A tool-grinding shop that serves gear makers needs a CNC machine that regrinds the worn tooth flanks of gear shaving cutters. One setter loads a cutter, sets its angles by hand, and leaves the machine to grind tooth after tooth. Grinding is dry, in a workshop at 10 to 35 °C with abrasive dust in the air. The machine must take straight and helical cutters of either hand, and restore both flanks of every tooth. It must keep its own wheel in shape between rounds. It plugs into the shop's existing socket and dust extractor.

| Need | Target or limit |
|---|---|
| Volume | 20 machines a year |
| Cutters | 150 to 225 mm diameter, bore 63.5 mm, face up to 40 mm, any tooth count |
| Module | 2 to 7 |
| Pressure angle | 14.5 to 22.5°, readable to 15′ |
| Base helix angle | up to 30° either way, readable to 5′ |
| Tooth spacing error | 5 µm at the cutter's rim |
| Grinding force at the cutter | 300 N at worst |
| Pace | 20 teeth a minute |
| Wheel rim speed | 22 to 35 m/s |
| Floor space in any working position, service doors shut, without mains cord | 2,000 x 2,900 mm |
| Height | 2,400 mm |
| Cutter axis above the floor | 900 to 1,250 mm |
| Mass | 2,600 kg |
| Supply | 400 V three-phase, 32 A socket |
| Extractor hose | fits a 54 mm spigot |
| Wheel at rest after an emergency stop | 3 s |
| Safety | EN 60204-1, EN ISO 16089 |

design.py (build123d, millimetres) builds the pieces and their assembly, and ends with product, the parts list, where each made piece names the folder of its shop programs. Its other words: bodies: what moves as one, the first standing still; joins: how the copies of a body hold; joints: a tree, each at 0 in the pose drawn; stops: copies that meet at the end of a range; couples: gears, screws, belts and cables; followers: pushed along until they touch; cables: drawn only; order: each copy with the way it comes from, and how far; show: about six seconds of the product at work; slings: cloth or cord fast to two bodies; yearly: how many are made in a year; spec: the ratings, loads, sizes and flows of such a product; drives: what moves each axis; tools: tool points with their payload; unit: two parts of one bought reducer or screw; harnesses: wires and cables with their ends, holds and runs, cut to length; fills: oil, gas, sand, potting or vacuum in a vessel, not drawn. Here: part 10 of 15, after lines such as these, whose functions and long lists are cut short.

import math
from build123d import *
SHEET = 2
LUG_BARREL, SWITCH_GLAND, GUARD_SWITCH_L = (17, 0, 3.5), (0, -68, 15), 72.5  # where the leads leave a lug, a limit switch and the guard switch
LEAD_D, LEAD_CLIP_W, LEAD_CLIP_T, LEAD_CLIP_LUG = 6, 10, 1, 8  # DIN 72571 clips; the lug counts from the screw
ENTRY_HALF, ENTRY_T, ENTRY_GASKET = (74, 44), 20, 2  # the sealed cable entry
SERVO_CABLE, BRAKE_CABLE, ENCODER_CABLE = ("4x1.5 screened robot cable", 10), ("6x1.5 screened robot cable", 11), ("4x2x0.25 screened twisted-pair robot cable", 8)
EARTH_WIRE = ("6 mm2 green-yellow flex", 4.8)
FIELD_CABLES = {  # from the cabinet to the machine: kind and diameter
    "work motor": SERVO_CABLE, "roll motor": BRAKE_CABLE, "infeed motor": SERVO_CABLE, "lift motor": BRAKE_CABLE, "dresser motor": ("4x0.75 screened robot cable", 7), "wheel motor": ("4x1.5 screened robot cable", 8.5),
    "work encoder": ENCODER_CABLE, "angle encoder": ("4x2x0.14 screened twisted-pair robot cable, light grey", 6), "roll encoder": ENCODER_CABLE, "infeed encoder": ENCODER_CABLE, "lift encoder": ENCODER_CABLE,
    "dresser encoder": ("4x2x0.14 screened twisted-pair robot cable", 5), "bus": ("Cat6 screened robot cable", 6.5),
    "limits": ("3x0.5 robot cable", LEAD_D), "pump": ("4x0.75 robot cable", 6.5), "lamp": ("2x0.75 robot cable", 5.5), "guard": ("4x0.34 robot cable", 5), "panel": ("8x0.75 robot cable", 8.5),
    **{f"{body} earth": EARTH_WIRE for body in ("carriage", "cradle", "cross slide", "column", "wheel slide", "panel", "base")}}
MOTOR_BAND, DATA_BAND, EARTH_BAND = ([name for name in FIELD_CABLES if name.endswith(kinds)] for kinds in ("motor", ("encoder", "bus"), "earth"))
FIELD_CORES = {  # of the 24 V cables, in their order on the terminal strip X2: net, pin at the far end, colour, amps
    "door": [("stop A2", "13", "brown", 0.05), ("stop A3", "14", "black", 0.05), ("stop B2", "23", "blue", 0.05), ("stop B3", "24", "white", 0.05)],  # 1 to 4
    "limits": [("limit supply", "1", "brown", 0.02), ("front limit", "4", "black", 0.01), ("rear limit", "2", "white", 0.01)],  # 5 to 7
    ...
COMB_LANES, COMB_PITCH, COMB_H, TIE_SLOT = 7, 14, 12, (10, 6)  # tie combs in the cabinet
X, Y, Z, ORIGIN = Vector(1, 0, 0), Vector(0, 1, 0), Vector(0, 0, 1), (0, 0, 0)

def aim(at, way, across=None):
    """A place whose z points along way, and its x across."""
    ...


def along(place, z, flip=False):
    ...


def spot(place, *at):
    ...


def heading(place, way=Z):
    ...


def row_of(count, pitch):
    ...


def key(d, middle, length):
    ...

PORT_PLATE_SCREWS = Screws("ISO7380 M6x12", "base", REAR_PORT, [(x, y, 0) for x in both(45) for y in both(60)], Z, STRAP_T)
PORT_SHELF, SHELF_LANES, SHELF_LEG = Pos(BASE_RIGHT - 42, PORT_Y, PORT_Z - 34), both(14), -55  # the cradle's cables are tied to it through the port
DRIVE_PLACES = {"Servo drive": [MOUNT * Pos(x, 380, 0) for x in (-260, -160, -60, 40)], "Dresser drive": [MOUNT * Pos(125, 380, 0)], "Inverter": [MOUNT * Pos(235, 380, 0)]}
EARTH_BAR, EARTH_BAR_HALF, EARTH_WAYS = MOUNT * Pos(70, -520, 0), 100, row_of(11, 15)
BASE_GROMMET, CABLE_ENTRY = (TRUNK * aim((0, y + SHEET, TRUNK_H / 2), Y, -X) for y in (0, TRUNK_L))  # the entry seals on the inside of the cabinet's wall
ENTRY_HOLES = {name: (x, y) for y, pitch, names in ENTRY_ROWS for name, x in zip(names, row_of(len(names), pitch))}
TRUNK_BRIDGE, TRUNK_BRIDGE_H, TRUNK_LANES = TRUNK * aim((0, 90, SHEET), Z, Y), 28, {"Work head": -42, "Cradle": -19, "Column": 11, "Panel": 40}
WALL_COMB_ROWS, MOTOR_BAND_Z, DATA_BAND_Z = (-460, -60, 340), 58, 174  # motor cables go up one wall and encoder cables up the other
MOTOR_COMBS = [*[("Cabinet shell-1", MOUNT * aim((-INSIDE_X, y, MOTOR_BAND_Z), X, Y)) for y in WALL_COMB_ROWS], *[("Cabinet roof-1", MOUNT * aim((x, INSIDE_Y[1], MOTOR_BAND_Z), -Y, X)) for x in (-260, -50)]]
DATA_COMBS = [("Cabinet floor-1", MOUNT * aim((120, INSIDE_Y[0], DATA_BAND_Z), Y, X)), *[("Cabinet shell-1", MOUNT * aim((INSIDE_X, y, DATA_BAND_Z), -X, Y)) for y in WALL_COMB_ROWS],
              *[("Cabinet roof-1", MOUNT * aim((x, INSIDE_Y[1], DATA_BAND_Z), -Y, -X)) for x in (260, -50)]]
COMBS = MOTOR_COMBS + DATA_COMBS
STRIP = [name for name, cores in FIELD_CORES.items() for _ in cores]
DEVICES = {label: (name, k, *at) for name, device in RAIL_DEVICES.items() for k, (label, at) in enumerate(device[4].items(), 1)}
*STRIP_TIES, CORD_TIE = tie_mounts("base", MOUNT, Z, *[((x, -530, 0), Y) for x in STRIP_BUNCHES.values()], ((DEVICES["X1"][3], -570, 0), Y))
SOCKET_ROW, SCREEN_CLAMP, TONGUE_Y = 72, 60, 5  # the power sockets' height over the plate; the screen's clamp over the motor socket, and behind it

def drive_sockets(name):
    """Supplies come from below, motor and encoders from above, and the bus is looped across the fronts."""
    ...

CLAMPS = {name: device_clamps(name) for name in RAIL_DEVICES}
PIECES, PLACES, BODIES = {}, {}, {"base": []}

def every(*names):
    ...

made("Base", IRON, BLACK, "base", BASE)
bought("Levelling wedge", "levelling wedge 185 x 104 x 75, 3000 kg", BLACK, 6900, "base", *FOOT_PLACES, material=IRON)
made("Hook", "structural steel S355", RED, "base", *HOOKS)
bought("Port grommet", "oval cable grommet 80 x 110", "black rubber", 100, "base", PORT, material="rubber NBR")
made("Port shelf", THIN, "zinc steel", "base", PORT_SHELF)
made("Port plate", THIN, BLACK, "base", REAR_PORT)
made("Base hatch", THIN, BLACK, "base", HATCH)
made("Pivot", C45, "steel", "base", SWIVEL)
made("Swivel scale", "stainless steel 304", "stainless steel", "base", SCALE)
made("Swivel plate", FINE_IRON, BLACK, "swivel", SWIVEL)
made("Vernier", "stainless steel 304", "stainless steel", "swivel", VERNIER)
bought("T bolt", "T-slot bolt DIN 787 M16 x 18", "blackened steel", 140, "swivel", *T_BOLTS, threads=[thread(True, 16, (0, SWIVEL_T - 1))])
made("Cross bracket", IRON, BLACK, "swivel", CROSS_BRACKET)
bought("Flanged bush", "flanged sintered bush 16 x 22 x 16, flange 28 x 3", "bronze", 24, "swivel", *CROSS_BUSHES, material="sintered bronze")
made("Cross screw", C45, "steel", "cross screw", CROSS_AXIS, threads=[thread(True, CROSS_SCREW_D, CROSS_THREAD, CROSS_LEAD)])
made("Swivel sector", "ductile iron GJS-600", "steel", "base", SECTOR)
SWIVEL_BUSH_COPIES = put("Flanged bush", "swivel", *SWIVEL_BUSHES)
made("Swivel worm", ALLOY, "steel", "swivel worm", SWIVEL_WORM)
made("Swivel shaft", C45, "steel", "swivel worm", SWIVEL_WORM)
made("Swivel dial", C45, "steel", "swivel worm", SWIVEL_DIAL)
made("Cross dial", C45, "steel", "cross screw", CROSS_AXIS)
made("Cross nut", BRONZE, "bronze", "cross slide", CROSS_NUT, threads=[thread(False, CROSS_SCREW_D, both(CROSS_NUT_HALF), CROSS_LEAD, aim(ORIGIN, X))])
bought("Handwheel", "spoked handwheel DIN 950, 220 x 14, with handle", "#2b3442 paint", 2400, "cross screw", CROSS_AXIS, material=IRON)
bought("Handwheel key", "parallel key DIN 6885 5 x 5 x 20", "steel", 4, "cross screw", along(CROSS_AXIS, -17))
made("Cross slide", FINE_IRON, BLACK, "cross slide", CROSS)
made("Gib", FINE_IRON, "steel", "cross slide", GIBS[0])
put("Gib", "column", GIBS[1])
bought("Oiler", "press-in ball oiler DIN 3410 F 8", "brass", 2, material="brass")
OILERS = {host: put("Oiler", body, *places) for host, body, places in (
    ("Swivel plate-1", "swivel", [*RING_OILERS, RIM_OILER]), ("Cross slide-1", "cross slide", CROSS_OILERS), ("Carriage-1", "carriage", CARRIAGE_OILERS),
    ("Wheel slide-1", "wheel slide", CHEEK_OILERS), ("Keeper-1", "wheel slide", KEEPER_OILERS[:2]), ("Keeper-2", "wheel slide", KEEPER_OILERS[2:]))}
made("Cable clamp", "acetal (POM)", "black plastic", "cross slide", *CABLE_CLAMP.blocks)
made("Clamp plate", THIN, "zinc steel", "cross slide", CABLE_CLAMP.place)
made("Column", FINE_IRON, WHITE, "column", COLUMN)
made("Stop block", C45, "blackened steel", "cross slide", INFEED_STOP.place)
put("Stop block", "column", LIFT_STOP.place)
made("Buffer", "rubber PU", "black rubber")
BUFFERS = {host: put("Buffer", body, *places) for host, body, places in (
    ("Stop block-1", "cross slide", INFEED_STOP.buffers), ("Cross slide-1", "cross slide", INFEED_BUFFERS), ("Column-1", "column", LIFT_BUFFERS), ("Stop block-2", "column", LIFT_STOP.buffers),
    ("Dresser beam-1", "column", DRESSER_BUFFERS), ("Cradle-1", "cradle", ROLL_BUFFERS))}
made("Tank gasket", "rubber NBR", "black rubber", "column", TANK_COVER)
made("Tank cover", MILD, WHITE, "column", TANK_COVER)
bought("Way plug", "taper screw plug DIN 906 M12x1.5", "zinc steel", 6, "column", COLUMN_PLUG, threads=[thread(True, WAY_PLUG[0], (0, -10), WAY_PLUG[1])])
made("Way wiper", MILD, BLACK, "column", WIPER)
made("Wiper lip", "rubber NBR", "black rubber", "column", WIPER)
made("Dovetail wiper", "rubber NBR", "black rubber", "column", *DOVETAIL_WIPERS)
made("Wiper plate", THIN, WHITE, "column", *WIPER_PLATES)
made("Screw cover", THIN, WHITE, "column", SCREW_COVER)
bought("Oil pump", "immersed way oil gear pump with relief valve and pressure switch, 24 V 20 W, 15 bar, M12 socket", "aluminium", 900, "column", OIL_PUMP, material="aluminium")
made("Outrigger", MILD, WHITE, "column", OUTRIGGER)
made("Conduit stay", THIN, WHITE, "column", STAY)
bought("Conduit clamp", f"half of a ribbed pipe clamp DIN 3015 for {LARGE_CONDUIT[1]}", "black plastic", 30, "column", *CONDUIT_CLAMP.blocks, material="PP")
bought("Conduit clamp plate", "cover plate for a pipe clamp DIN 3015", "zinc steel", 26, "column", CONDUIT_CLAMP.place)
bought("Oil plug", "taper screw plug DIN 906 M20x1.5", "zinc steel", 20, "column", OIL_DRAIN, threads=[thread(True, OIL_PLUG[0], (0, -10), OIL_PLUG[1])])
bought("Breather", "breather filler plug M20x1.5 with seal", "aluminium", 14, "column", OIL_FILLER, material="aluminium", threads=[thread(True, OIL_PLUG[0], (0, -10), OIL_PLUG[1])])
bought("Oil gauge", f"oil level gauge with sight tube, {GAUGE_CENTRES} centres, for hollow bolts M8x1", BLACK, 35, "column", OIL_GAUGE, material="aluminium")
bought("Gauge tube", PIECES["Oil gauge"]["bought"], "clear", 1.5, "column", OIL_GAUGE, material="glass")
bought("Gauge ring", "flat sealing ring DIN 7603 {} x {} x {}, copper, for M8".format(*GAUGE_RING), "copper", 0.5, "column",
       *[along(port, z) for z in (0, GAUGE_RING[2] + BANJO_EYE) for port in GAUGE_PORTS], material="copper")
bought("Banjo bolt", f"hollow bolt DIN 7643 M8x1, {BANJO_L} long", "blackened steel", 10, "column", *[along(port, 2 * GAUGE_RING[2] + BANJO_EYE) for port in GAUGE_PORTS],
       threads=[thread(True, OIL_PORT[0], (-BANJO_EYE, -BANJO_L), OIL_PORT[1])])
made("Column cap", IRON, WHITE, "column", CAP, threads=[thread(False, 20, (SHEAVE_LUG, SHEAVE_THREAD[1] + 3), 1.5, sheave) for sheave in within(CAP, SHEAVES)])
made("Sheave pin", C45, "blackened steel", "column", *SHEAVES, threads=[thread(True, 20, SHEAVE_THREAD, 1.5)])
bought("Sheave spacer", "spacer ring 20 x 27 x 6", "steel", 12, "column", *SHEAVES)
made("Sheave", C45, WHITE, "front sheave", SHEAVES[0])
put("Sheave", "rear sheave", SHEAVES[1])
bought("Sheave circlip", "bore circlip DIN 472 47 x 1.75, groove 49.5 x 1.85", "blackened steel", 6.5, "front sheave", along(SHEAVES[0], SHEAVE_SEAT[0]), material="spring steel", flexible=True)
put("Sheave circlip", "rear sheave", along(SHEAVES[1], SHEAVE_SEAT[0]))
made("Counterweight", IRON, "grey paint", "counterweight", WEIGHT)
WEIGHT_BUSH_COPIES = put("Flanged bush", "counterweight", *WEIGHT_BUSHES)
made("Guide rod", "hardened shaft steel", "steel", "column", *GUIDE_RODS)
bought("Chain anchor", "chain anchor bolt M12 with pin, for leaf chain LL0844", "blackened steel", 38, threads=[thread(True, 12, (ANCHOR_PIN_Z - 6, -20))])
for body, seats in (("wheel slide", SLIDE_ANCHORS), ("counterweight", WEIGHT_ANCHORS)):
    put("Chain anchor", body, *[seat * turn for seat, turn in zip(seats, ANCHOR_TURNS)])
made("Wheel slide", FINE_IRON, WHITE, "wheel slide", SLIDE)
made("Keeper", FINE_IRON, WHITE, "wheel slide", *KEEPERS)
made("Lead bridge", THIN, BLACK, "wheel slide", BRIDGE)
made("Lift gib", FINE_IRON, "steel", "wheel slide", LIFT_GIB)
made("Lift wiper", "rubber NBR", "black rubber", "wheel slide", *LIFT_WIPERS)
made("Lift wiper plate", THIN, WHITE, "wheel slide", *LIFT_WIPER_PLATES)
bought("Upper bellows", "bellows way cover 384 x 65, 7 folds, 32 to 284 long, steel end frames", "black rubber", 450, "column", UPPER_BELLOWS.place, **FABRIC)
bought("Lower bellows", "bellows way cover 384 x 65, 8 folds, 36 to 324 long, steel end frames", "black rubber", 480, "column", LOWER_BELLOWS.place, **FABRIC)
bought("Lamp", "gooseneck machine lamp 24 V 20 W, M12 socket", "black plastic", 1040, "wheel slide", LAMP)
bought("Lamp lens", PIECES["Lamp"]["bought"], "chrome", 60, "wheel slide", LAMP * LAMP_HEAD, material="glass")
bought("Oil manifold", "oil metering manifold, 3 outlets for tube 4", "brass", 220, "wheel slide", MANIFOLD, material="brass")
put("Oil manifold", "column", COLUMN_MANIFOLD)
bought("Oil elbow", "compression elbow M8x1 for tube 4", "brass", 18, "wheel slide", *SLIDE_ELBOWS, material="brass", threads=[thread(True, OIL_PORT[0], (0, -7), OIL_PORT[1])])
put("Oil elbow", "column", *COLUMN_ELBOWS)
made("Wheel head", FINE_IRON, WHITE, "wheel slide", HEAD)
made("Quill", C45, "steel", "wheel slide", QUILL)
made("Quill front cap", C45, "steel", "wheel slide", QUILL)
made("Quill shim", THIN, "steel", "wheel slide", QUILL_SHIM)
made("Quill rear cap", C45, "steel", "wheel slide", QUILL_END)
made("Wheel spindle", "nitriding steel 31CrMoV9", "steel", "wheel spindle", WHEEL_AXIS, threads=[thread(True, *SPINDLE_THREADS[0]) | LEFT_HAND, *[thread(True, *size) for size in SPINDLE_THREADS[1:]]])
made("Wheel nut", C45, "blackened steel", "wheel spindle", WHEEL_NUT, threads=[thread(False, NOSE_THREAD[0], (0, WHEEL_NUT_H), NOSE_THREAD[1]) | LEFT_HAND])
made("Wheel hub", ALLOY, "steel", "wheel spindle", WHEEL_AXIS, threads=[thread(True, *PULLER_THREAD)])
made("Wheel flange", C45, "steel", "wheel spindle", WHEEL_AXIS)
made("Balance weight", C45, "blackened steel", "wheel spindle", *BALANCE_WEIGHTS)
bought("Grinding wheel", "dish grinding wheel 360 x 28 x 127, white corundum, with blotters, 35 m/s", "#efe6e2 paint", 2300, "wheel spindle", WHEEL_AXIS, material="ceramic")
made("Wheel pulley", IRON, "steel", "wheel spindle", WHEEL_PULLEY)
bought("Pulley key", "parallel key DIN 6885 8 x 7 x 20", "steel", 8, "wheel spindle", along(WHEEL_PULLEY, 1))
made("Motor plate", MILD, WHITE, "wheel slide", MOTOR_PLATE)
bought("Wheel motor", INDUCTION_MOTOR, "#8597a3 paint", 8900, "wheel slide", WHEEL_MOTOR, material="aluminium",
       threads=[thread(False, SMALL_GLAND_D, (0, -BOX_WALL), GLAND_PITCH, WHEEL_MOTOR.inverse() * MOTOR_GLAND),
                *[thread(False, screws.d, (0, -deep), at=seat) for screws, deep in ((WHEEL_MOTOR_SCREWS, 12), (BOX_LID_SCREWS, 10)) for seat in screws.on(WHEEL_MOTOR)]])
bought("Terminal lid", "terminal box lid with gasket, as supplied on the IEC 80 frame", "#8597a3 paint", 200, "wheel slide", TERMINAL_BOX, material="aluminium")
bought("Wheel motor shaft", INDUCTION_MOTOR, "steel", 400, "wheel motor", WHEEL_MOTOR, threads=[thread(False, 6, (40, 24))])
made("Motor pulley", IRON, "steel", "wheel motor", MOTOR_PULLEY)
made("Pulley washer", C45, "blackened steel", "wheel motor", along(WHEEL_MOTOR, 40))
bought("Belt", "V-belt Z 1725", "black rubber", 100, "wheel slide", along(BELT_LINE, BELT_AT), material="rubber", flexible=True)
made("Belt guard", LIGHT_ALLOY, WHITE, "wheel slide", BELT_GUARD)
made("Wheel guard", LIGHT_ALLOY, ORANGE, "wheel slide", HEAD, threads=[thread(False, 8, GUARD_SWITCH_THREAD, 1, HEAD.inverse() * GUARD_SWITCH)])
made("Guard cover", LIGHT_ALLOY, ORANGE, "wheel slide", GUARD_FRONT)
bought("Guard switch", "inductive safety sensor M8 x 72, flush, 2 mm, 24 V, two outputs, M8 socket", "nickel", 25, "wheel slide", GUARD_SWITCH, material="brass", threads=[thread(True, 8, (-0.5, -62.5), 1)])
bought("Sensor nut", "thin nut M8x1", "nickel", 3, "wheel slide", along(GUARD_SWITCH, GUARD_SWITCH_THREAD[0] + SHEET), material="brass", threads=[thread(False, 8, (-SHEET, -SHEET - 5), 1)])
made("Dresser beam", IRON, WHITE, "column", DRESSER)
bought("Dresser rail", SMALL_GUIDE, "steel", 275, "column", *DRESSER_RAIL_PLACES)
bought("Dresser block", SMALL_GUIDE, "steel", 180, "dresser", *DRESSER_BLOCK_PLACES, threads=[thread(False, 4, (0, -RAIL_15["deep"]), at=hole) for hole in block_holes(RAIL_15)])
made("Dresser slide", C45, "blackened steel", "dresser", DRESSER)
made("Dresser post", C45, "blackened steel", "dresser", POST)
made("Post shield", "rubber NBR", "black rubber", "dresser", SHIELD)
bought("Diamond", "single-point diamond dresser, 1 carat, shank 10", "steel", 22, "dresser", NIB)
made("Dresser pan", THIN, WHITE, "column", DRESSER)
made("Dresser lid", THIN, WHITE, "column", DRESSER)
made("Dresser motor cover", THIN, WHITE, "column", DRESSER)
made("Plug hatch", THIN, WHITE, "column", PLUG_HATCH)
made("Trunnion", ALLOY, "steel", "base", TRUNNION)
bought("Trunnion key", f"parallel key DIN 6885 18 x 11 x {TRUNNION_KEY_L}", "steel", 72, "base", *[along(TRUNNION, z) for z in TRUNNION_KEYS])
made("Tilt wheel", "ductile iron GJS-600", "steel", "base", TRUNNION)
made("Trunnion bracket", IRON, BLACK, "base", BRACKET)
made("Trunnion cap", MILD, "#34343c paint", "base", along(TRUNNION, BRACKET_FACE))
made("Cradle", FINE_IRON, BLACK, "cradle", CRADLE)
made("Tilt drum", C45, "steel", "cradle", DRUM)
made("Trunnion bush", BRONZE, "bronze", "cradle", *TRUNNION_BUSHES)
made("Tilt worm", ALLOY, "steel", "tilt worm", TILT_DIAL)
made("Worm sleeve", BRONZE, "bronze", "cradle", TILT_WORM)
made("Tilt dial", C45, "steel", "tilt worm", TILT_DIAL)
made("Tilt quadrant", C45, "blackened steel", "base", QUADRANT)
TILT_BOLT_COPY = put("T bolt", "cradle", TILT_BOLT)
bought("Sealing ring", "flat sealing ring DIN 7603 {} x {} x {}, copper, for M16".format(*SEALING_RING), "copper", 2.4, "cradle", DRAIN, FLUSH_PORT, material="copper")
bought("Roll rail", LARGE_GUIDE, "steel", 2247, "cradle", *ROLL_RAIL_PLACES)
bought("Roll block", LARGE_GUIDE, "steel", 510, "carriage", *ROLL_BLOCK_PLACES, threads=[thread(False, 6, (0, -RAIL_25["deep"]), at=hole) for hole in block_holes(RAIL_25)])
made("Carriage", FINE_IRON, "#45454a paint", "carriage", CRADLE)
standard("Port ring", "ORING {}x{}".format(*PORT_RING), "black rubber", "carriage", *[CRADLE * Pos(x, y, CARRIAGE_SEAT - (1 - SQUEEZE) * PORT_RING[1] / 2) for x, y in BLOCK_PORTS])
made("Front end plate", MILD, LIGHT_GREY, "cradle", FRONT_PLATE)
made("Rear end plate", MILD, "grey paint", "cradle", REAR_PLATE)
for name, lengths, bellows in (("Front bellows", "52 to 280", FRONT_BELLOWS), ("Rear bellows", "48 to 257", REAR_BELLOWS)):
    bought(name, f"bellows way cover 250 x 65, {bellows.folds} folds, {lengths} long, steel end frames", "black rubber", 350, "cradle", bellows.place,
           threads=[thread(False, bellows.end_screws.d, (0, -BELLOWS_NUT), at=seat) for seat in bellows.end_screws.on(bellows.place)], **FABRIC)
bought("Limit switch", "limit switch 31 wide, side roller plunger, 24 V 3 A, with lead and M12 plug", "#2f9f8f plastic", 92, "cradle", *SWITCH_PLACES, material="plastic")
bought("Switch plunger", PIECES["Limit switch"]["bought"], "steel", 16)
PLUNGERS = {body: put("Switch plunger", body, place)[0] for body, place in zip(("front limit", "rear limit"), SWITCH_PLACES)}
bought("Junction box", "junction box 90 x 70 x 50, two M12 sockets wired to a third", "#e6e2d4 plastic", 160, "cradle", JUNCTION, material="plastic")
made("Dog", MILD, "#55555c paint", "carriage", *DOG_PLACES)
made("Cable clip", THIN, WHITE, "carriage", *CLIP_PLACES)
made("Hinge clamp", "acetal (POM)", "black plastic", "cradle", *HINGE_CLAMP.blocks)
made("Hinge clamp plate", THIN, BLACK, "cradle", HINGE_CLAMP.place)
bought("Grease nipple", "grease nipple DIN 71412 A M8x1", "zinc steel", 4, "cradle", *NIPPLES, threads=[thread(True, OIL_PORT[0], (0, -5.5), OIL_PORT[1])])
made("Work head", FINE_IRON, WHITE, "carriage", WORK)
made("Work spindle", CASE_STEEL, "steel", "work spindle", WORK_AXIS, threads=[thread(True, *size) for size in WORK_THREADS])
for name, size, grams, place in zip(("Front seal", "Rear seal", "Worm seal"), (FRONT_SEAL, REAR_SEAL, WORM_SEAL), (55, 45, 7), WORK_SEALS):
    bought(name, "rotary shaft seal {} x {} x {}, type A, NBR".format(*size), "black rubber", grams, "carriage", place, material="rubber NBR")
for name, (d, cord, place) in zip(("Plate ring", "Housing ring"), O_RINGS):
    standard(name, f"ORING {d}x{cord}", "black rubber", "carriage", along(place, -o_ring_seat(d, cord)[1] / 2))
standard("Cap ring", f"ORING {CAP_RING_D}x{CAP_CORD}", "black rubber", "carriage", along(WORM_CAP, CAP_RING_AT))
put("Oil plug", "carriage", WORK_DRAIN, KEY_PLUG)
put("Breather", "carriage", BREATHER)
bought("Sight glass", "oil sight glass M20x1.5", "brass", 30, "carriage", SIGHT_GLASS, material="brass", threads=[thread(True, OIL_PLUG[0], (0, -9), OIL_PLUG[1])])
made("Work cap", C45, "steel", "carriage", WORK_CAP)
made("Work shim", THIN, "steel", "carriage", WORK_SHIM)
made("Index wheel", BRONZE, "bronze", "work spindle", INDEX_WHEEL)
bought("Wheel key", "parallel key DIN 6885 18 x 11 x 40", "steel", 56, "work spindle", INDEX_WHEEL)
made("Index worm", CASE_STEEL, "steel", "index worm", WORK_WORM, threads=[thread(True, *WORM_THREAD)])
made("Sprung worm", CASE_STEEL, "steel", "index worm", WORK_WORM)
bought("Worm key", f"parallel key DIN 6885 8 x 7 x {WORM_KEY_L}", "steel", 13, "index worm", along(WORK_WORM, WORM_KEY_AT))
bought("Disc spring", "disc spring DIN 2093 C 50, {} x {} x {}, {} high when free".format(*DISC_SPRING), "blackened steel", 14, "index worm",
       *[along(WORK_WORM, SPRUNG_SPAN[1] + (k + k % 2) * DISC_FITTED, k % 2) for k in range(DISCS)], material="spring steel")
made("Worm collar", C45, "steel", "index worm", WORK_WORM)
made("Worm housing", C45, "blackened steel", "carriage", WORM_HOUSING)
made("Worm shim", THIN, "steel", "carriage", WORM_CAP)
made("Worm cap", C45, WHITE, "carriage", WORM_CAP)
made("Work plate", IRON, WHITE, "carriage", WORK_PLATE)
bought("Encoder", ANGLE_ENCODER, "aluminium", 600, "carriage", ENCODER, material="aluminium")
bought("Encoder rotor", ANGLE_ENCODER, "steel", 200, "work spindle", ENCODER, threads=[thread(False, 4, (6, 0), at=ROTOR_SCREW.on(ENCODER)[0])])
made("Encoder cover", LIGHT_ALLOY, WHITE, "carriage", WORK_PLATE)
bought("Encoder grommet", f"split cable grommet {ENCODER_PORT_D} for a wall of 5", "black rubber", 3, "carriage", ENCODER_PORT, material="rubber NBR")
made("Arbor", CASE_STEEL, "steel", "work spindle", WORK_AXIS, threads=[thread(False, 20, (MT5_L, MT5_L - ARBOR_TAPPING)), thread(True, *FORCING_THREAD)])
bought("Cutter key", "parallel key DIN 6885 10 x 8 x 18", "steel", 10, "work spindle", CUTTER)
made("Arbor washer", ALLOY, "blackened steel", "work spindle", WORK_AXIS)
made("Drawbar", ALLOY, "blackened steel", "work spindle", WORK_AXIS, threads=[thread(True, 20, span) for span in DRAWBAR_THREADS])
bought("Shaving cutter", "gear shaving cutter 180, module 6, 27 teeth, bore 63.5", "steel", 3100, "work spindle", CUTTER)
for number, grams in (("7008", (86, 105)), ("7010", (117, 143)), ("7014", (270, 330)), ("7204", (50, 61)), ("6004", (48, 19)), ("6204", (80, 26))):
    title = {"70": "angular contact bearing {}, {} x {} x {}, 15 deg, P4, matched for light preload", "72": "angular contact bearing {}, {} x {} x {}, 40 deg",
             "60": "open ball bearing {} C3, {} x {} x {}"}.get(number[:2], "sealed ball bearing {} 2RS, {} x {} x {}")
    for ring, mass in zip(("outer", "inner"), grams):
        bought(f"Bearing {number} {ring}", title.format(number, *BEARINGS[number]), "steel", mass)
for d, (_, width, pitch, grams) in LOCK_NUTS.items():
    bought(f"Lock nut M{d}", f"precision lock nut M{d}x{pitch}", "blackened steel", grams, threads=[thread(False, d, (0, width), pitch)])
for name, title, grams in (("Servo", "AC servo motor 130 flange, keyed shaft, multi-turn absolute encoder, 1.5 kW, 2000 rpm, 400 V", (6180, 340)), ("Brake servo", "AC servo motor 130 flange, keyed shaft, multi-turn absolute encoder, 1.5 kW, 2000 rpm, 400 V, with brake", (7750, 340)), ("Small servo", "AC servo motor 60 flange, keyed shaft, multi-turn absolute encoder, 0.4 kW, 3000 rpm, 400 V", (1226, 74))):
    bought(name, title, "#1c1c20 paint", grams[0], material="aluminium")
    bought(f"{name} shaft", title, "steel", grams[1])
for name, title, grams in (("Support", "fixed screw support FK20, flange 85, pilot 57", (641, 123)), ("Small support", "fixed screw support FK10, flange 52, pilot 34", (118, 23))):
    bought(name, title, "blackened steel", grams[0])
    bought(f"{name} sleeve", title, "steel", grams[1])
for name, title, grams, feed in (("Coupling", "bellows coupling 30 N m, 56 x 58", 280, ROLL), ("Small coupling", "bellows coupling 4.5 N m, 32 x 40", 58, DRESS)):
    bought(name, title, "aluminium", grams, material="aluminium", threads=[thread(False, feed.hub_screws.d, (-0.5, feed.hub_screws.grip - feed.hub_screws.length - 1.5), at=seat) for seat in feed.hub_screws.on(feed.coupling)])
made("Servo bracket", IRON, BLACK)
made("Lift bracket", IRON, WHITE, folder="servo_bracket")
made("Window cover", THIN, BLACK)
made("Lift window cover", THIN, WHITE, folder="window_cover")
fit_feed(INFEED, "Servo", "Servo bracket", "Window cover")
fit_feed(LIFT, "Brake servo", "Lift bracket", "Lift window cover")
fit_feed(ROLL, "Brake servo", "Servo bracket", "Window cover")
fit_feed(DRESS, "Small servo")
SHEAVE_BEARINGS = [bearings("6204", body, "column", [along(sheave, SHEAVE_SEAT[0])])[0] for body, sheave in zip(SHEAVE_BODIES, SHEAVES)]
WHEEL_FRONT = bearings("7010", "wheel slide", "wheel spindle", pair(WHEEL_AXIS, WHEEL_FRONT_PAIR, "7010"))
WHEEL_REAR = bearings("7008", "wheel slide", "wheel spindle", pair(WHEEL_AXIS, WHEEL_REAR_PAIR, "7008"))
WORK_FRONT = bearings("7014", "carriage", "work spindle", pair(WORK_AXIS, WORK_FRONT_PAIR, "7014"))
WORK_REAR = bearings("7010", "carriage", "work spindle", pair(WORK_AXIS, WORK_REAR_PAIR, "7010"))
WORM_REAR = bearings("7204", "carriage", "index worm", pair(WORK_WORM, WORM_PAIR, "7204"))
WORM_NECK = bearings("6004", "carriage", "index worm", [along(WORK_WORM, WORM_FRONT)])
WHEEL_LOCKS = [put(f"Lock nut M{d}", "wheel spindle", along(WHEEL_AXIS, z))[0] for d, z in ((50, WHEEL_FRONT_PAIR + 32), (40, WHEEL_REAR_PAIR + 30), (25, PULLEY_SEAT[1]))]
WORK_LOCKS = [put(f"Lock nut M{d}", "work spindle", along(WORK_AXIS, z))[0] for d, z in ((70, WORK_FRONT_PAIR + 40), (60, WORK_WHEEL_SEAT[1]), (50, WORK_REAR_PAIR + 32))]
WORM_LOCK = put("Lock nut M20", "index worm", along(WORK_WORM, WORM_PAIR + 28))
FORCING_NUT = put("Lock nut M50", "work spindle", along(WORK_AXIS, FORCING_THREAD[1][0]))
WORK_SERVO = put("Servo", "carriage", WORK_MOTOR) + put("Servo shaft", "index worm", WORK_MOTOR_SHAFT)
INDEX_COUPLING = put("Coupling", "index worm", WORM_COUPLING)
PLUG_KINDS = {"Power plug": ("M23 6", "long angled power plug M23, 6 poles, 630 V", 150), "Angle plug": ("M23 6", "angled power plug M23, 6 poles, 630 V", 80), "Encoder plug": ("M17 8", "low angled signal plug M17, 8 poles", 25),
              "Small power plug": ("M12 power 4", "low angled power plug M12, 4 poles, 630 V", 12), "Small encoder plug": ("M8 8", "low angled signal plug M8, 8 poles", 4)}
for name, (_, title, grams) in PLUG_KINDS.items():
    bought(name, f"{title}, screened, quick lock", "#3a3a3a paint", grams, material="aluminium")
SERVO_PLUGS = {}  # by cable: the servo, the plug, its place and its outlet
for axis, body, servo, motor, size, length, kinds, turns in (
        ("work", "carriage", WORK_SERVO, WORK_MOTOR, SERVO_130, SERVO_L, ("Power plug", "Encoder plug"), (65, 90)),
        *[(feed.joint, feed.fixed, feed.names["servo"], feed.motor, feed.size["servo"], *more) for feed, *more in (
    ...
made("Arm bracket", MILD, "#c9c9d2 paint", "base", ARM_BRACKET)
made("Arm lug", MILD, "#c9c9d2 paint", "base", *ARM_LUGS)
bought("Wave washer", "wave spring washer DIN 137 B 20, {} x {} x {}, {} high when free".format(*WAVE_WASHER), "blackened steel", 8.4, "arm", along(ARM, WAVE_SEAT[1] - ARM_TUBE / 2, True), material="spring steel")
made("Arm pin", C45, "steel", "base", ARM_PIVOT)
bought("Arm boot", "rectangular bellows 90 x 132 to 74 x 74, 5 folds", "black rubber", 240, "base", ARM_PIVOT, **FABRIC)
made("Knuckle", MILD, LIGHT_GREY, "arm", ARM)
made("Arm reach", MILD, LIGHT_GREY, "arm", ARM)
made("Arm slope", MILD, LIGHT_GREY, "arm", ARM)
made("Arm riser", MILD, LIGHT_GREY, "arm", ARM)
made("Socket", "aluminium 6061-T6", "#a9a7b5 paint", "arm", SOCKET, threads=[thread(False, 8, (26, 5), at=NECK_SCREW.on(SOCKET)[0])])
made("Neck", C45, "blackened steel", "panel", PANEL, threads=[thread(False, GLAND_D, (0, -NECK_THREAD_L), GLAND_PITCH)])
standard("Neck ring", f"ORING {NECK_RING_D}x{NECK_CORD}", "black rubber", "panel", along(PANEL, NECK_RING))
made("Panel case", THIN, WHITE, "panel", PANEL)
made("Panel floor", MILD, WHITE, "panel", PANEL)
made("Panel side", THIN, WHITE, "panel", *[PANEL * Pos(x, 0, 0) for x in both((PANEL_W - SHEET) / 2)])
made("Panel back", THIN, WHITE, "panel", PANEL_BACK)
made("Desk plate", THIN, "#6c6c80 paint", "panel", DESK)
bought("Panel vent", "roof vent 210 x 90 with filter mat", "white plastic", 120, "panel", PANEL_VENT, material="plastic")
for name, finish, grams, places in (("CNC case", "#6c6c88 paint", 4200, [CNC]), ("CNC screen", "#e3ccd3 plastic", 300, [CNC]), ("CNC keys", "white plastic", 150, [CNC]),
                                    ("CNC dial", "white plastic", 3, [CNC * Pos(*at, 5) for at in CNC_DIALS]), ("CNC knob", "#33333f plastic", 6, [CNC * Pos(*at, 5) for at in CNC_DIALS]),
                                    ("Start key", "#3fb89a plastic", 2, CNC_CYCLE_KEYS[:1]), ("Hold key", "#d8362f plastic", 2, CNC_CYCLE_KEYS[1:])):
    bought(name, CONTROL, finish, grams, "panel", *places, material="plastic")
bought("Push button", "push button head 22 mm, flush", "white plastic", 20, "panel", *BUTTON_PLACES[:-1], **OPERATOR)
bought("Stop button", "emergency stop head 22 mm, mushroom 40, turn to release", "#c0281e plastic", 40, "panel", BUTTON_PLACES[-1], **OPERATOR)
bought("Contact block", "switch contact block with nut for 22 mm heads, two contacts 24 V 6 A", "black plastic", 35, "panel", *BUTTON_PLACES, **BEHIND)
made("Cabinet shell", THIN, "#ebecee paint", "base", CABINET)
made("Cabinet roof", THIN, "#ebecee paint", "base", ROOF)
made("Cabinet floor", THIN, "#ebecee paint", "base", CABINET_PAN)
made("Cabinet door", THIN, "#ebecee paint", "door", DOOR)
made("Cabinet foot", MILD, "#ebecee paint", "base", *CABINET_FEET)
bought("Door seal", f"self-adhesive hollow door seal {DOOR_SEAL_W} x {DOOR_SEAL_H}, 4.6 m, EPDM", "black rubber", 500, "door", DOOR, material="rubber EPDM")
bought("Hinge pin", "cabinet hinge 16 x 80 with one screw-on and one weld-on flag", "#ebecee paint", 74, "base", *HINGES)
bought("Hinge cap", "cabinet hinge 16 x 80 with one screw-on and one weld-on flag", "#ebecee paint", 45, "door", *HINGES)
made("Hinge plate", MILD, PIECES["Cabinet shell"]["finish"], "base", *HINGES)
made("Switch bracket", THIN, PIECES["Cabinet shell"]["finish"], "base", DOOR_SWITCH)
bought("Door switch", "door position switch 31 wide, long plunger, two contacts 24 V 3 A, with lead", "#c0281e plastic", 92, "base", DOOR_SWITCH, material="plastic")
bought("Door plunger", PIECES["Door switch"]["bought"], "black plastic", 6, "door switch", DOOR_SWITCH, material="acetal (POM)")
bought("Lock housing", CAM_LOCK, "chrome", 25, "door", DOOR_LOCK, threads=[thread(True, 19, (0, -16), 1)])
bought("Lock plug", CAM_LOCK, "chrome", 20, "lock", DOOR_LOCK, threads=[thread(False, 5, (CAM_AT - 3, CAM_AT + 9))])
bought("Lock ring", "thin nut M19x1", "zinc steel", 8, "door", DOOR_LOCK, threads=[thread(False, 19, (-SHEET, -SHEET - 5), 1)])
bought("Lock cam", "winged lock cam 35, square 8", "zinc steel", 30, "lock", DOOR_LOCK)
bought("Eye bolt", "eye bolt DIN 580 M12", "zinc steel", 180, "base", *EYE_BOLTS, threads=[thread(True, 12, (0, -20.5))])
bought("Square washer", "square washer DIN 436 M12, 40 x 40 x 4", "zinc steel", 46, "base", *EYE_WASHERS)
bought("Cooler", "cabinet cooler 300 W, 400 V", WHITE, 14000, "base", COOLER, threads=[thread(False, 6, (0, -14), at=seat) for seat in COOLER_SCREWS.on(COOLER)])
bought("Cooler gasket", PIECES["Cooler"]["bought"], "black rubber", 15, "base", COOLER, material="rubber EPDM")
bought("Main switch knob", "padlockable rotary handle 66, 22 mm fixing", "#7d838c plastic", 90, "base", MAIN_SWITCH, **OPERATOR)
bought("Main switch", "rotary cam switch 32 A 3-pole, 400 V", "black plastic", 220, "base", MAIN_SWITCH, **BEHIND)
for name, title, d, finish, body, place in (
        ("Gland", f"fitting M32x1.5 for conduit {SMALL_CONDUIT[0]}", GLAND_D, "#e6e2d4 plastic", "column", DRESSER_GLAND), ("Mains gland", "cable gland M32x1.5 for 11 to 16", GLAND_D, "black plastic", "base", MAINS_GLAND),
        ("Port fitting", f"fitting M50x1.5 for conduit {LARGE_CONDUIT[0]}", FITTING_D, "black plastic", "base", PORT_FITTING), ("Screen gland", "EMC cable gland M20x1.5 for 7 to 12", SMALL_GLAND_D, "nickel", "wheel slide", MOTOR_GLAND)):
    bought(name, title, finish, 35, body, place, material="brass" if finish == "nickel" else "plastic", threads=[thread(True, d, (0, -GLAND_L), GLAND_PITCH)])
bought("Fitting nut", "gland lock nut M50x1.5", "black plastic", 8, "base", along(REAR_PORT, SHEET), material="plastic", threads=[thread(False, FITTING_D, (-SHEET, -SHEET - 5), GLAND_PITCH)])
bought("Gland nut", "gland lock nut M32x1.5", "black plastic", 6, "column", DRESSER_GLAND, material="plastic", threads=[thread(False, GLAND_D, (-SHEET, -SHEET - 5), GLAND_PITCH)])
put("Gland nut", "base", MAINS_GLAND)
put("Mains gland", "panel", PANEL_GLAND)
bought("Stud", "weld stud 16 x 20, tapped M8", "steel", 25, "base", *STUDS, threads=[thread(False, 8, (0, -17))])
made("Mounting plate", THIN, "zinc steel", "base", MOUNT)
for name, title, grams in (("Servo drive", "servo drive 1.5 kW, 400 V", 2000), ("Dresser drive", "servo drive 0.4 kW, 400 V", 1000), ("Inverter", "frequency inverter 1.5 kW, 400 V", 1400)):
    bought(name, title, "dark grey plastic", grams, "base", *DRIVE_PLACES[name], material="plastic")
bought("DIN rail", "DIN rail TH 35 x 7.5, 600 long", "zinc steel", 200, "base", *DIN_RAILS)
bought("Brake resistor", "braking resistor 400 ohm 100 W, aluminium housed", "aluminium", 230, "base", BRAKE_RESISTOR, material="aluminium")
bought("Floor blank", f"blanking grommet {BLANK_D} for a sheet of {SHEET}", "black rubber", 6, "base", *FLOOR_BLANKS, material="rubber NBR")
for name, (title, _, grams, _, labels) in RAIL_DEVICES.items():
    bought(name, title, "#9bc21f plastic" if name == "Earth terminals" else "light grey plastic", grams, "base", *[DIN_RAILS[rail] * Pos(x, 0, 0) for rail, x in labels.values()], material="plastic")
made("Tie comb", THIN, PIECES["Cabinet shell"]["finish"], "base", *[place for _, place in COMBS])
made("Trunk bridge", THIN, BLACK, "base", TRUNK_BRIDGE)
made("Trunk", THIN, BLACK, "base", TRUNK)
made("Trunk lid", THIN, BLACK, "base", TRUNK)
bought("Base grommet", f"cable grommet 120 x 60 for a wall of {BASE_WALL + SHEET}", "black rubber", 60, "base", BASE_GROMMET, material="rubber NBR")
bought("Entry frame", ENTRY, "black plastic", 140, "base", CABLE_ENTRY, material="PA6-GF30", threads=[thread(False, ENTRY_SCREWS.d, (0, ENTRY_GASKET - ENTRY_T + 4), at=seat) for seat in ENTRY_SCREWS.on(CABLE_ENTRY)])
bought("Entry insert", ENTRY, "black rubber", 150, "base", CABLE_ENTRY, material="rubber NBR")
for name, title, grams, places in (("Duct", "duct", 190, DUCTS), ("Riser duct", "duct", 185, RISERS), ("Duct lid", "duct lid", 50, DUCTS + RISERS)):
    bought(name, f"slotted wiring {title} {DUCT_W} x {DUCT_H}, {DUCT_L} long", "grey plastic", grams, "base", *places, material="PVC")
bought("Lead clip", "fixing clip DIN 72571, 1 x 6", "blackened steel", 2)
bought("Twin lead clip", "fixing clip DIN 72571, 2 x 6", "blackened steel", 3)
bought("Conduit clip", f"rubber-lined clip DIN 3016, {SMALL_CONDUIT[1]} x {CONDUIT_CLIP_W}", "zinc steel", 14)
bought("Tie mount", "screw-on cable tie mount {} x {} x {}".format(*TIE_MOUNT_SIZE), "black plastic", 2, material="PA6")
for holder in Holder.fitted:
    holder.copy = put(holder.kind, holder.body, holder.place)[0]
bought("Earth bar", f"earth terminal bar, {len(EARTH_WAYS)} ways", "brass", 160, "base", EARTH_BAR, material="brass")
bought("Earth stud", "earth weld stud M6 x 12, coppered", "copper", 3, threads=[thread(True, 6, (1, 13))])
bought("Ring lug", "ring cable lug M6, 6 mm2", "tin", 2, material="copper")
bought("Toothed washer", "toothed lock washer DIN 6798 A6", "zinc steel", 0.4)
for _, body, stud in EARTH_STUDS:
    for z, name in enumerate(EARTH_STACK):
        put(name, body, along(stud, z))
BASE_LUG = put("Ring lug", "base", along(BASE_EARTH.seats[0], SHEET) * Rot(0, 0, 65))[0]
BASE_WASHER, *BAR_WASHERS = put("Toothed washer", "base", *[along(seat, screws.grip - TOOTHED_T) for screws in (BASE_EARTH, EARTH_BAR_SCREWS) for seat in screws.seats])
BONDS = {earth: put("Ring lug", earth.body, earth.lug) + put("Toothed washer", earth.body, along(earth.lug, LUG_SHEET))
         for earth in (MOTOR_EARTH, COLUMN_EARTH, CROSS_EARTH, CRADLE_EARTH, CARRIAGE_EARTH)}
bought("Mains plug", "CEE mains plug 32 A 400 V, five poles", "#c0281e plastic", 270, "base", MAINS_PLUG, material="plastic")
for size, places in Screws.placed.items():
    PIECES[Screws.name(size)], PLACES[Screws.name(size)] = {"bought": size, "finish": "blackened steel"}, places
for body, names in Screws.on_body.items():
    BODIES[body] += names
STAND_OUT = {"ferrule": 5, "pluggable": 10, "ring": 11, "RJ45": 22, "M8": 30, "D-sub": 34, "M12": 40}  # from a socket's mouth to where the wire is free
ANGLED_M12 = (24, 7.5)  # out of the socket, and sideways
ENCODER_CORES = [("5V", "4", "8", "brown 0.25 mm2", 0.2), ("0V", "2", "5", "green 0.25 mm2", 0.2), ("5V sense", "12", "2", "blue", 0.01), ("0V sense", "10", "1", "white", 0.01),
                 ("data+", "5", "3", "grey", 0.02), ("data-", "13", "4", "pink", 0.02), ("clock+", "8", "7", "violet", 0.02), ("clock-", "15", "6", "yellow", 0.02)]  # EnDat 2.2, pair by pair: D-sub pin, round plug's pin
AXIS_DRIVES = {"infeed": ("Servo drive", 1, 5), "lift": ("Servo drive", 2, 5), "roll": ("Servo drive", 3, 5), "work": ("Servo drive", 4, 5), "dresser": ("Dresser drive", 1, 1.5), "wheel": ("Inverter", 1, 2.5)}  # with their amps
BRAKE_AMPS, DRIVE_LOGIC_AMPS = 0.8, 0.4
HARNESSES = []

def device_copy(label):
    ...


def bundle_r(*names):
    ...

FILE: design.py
def bowed_length(points, first, last):
    """The length of a smooth bow through points, with its ways at both ends."""
    chords = [(b - a).normalized() for a, b in zip(points, points[1:])]
    ways, length = [first, *[(a + b).normalized() for a, b in zip(chords, chords[1:])], last], 0
    for a, b, u, v, chord in zip(points, points[1:], ways, ways[1:], chords):
        arm = (b - a).length / 3 / math.cos(math.radians(u.get_angle(chord) + v.get_angle(chord)) / 4) ** 2
        length += Edge.make_bezier(a, a + u * arm, b - v * arm, b).length
    return round(1.002 * length)

class Harness:
    """Wires and cables that are fitted together after a step of the order. At the place of an end or a hold they run along z."""

    def __init__(self, name, after):
        self.name, self.places = name, {}
        self.ends, self.holds, self.runs, self.wires, self.cables = {}, {}, [], [], []
        HARNESSES.append({"name": name, "after": after, "ends": self.ends, "holds": self.holds, "runs": self.runs, "wires": self.wires, "cables": self.cables})

    def end(self, key, on, by, place, **more):
        self.ends[key] = {"on": on, "by": by, "at": spot(place), "out": heading(place), "row": heading(place).cross(more["exit"]) if "exit" in more else heading(place, X), **more}
        self.places[key] = place if "drawn" in more else along(place, STAND_OUT.get(by.split()[0], 0))
        if "exit" in more:
            self.places[key] = aim(spot(place, 0, 0, ANGLED_M12[0]) + more["exit"] * ANGLED_M12[1], more["exit"])
        return key

    def row(self, key, on, pins, by="ferrule", **more):
        """Wire ends side by side; pins are their places by name."""
        first, middle = next(iter(pins.values())), sum(map(spot, pins.values()), Vector()) / len(pins)
        return self.end(key, on, by, Pos(middle - spot(first)) * first, pins={pin: spot(place) for pin, place in pins.items()}, **more)

    def clamps(self, label, pins):
        name, k, *_ = DEVICES[label]
        return self.row(f"{label} {'/'.join(pins)}", device_copy(label), {pin: PLACES[name][k - 1] * CLAMPS[name][pin][0] for pin in pins})

    def drive_plug(self, axis, socket):
        name, k, _ = AXIS_DRIVES[axis]
        plug, place = drive_sockets(name)[socket]
        return self.end(f"{axis} drive {socket}", f"{name}-{k}", plug, DRIVE_PLACES[name][k - 1] * place, keyed=f"{'coding pins' if 'pluggable' in plug else 'marker sleeve'}: {axis} {socket}")

    def servo_plug(self, name):
        servo, plug, _, outlet = SERVO_PLUGS[name]
        return self.end(name, servo, PLUG_KINDS[plug.split("-")[0]][0], outlet, drawn=plug, after=plug, keyed=f"marker sleeve: {name}")

    def lug(self, key, on, lug, after=None):
        return self.end(key, on, "ring M6", PLACES["Ring lug"][every("Ring lug").index(lug)] * aim(LUG_BARREL, X, Z), drawn=lug, after=after or lug)

    def bond(self, key, on, earth):
        return self.lug(key, on, BONDS[earth][0])

    def stud(self, key, k, after=None):
        return self.lug(key, f"Earth stud-{k}", f"Ring lug-{k}", after)

    def bar_way(self, k, side=-1):
        return self.row(f"earth bar {k + 1}", "Earth bar-1", {"1": EARTH_BAR * aim((EARTH_WAYS[k], 6 * side, 5), side * Y)})

    def strip(self, key, body, place):
        """A jacket ends here, and its cores go on."""
        self.ends[key], self.places[key] = {"by": "strip", "body": body, "at": spot(place), "along": heading(place)}, place
        return key

    def hold(self, key, place, **how):
        self.holds[key], self.places[key] = {**how, "at": spot(place), "along": heading(place)}, place
        return key

    def grip(self, key, piece, place):
        """A clip or clamp that is closed over the laid cables."""
        return self.hold(key, place, by=piece, after=piece)

    def clip(self, holder, side=0):
        return self.grip(holder.copy.lower(), holder.copy, holder.place * aim((0, holder.offset[0] + side * LEAD_D / 2, holder.offset[1]), X))

    def tie(self, holder, r):
        return self.hold(holder.copy.lower(), holder.place * aim((0, 0, holder.offset[1] + r), X), tie=holder.copy)

    def entry(self, name):
        return self.grip(f"{name} entry", "Entry insert-1", CABLE_ENTRY * Pos(*ENTRY_HOLES[name], ENTRY_T / 2))

    def to_bar(self, entry, way):
        return spot(self.places[entry], 45, 14, 58), spot(self.places[way], 0, 0, 50) + Y * 5, way

    def leaving(self, key, toward):
        way = heading(self.places[key])
        return way if "out" in self.ends.get(key, ()) or way.dot(toward - spot(self.places[key])) > 0 else -way

    def run(self, start, *via, **how):
        """Ends and holds in turn, with the points between them. A number is the length of a stretch that needs slack; the others are cut to their bow."""
        told, between = [start], []
        for item in via:
            if not isinstance(item, str):
                between.append(item)
                continue
            if not ("dressed" in how or "in" in how or between and isinstance(between[0], int)):
                points = [spot(self.places[told[-1]]), *between, spot(self.places[item])]
                between.insert(0, bowed_length(points, self.leaving(told[-1], points[1]), -self.leaving(item, points[-2])))
            told, between = [*told, *between, item], []
        self.runs.append({"via": told, **how})

    def cable(self, size, start, end, cores=(), **more):
        self.cables.append({"kind": size[0], "d": size[1], "from": start, "to": end, **({"cores": cores} if cores else {}), **more})

    def tails(self, size, strip, end, cores, *points):
        """The cores of a stripped cable, as net, pin, colour and amps."""
        self.run(strip, *points, end, dressed=True)
        self.wires += [[net, f"{strip}.{net}", f"{end}.{pin}", f"{size[0].split()[0].split('x')[-1]} mm2 {colour}", amps] for net, pin, colour, amps in cores]


class FieldHarness(Harness):
    """From the machine through the base and the trunk to the cabinet. The cabinet's ends are drawn in bare and get their plugs there; the entry is split."""

    def __init__(self, name, *names):
        super().__init__(name, PORT_PLATE_SCREWS.copies[-1])
        self.hold("trunk", TRUNK_BRIDGE * aim((0, TRUNK_LANES[name], TRUNK_BRIDGE_H + SHEET + bundle_r(*names)), X), tie="Trunk bridge-1")
        self.mouth, self.light = spot(self.places["trunk"]) - Y * 130, [name for name in names if name in EARTH_BAND or name in FIELD_CORES]
        if len(self.light) > 1:  # earths and 24 V cables lie as one bundle on the others
            self.run("trunk", self.hold("trunk fork", CABLE_ENTRY * Pos(sum((Vector(*ENTRY_HOLES[name], -110) for name in self.light), Vector()) / len(self.light))), cover="ties")

    def entry(self, name):
        key = super().entry(name)
        self.run("trunk fork" if name in self.light and "trunk fork" in self.holds else "trunk", key)
        return key

    def combed(self, name, band, combs, target):
        """Its own lane on each comb that it passes with room to turn to its target."""
        lane, goal = row_of(COMB_LANES, COMB_PITCH)[band.index(name)], spot(self.places[target])
        last = max(k for k, (_, place) in enumerate(combs) if heading(place, X).dot(goal - spot(place)) > 85 and spot(place).Z < goal.Z + 200)
        return [self.hold(f"{name} comb {k}", Pos(0, lane, 0) * comb[1] * aim((0, 0, COMB_H + SHEET + bundle_r(name)), X), tie=f"Tie comb-{COMBS.index(comb) + 1}") for k, comb in enumerate(combs[:last + 1], 1)]

    def drive_plug(self, axis, socket):
        key = super().drive_plug(axis, socket)
        self.ends[key]["fitted_in_place"] = True
        return key

    def motor(self, axis, far, pins):
        name, plug, amps = f"{axis} motor", self.drive_plug(axis, "motor"), AXIS_DRIVES[axis][2]
        screen = self.hold(f"{name} screen", self.places[plug] * Pos(0, TONGUE_Y - bundle_r(name), SCREEN_CLAMP - STAND_OUT["pluggable"]), tie=self.ends[plug]["on"])
        entry, combs = self.entry(name), self.combed(name, MOTOR_BAND, MOTOR_COMBS, screen)
        arch = [(spot(self.places[combs[-1]]) + spot(self.places[screen])) / 2 + Z * 180] * (len(combs) == len(WALL_COMB_ROWS))
        self.run(entry, spot(self.places[entry], -35, 70, 85 + 5 * MOTOR_BAND.index(name)), *combs, *arch, screen, plug)
        cores = [(f"{axis} U", "brown", amps), (f"{axis} V", "black", amps), (f"{axis} W", "grey", amps), ("PE", "green-yellow", 0), (f"{axis} brake+", "red", BRAKE_AMPS), (f"{axis} brake-", "white", BRAKE_AMPS)]
        cores = [(net, str(k), pin or net, *rest) for k, (pin, (net, *rest)) in enumerate(zip(pins, cores), 1)]
        self.cable(FIELD_CABLES[name], plug, far, cores)
        return cores

    def data(self, name, plug, *points):
        entry = self.entry(name)
        self.run(entry, spot(self.places[entry], 40, -30, 130), *self.combed(name, DATA_BAND, DATA_COMBS, plug), *points, plug)

    def encoder(self, name, axis, socket="encoder"):
        plug = self.drive_plug(axis, socket)
        self.data(name, plug)
        self.cable(FIELD_CABLES[name], plug, name, [(f"{name} {net}", *rest) for net, *rest in ENCODER_CORES])

    def servo(self, axis):
        """Both cables of a servo; M23: U 1, V 2, W 6, PE 3, brake 4 and 5."""
        power, signal = self.servo_plug(f"{axis} motor"), self.servo_plug(f"{axis} encoder")
        self.motor(axis, power, {SERVO_CABLE: "1263", BRAKE_CABLE: "126345"}.get(FIELD_CABLES[power], "1234"))
        self.encoder(signal, axis)

    def control(self, name, far):
        entry = self.entry(name)
        to_terminals(self, name, FIELD_CABLES[name], far, entry, spot(self.places[entry], 0, 45, 52))

    def earth(self, far):
        entry, way = self.entry(far), self.bar_way(EARTH_BAND.index(far))
        self.run(entry, *self.to_bar(entry, way))
        self.wires.append(["PE", f"{way}.1", f"{far}.1", EARTH_WIRE[0]])


def to_terminals(harness, name, size, far, *way):
    """A 24 V cable is tied under the terminal strip, and stripped."""
    cores, tie = FIELD_CORES[name], harness.tie(STRIP_TIES[list(FIELD_CORES).index(name)], size[1] / 2)
    strip, pins = harness.strip(f"{name} jacket", "base", along(harness.places[tie], 40)), [f"{k}a" for k, other in enumerate(STRIP, 1) if other == name]
    harness.run(*way, tie, strip)
    harness.cable(size, strip, far, [(net, net, net if harness.ends[far]["by"] == "strip" else pin, *rest) for net, pin, *rest in cores])
    harness.tails(size, strip, harness.clamps("X2", pins), [(net, pin, *rest) for pin, (net, _, *rest) in zip(pins, cores)])


def switch_lead(harness, key, k, place):
    return harness.end(key, k, "lead", place * aim(SWITCH_GLAND, -Y))


def through_pedestal(harness, lane, *names):
    """The cables are tied to the shelf behind the side port, and go on as one bundle through the base."""
    harness.hold("port", PORT_SHELF * aim((0, lane, bundle_r(*names)), X), tie="Port shelf-1")
    harness.run("port", spot(PORT_SHELF, -280, lane, -35), harness.mouth + (25, -170, 15), harness.mouth, "trunk", cover="ties")
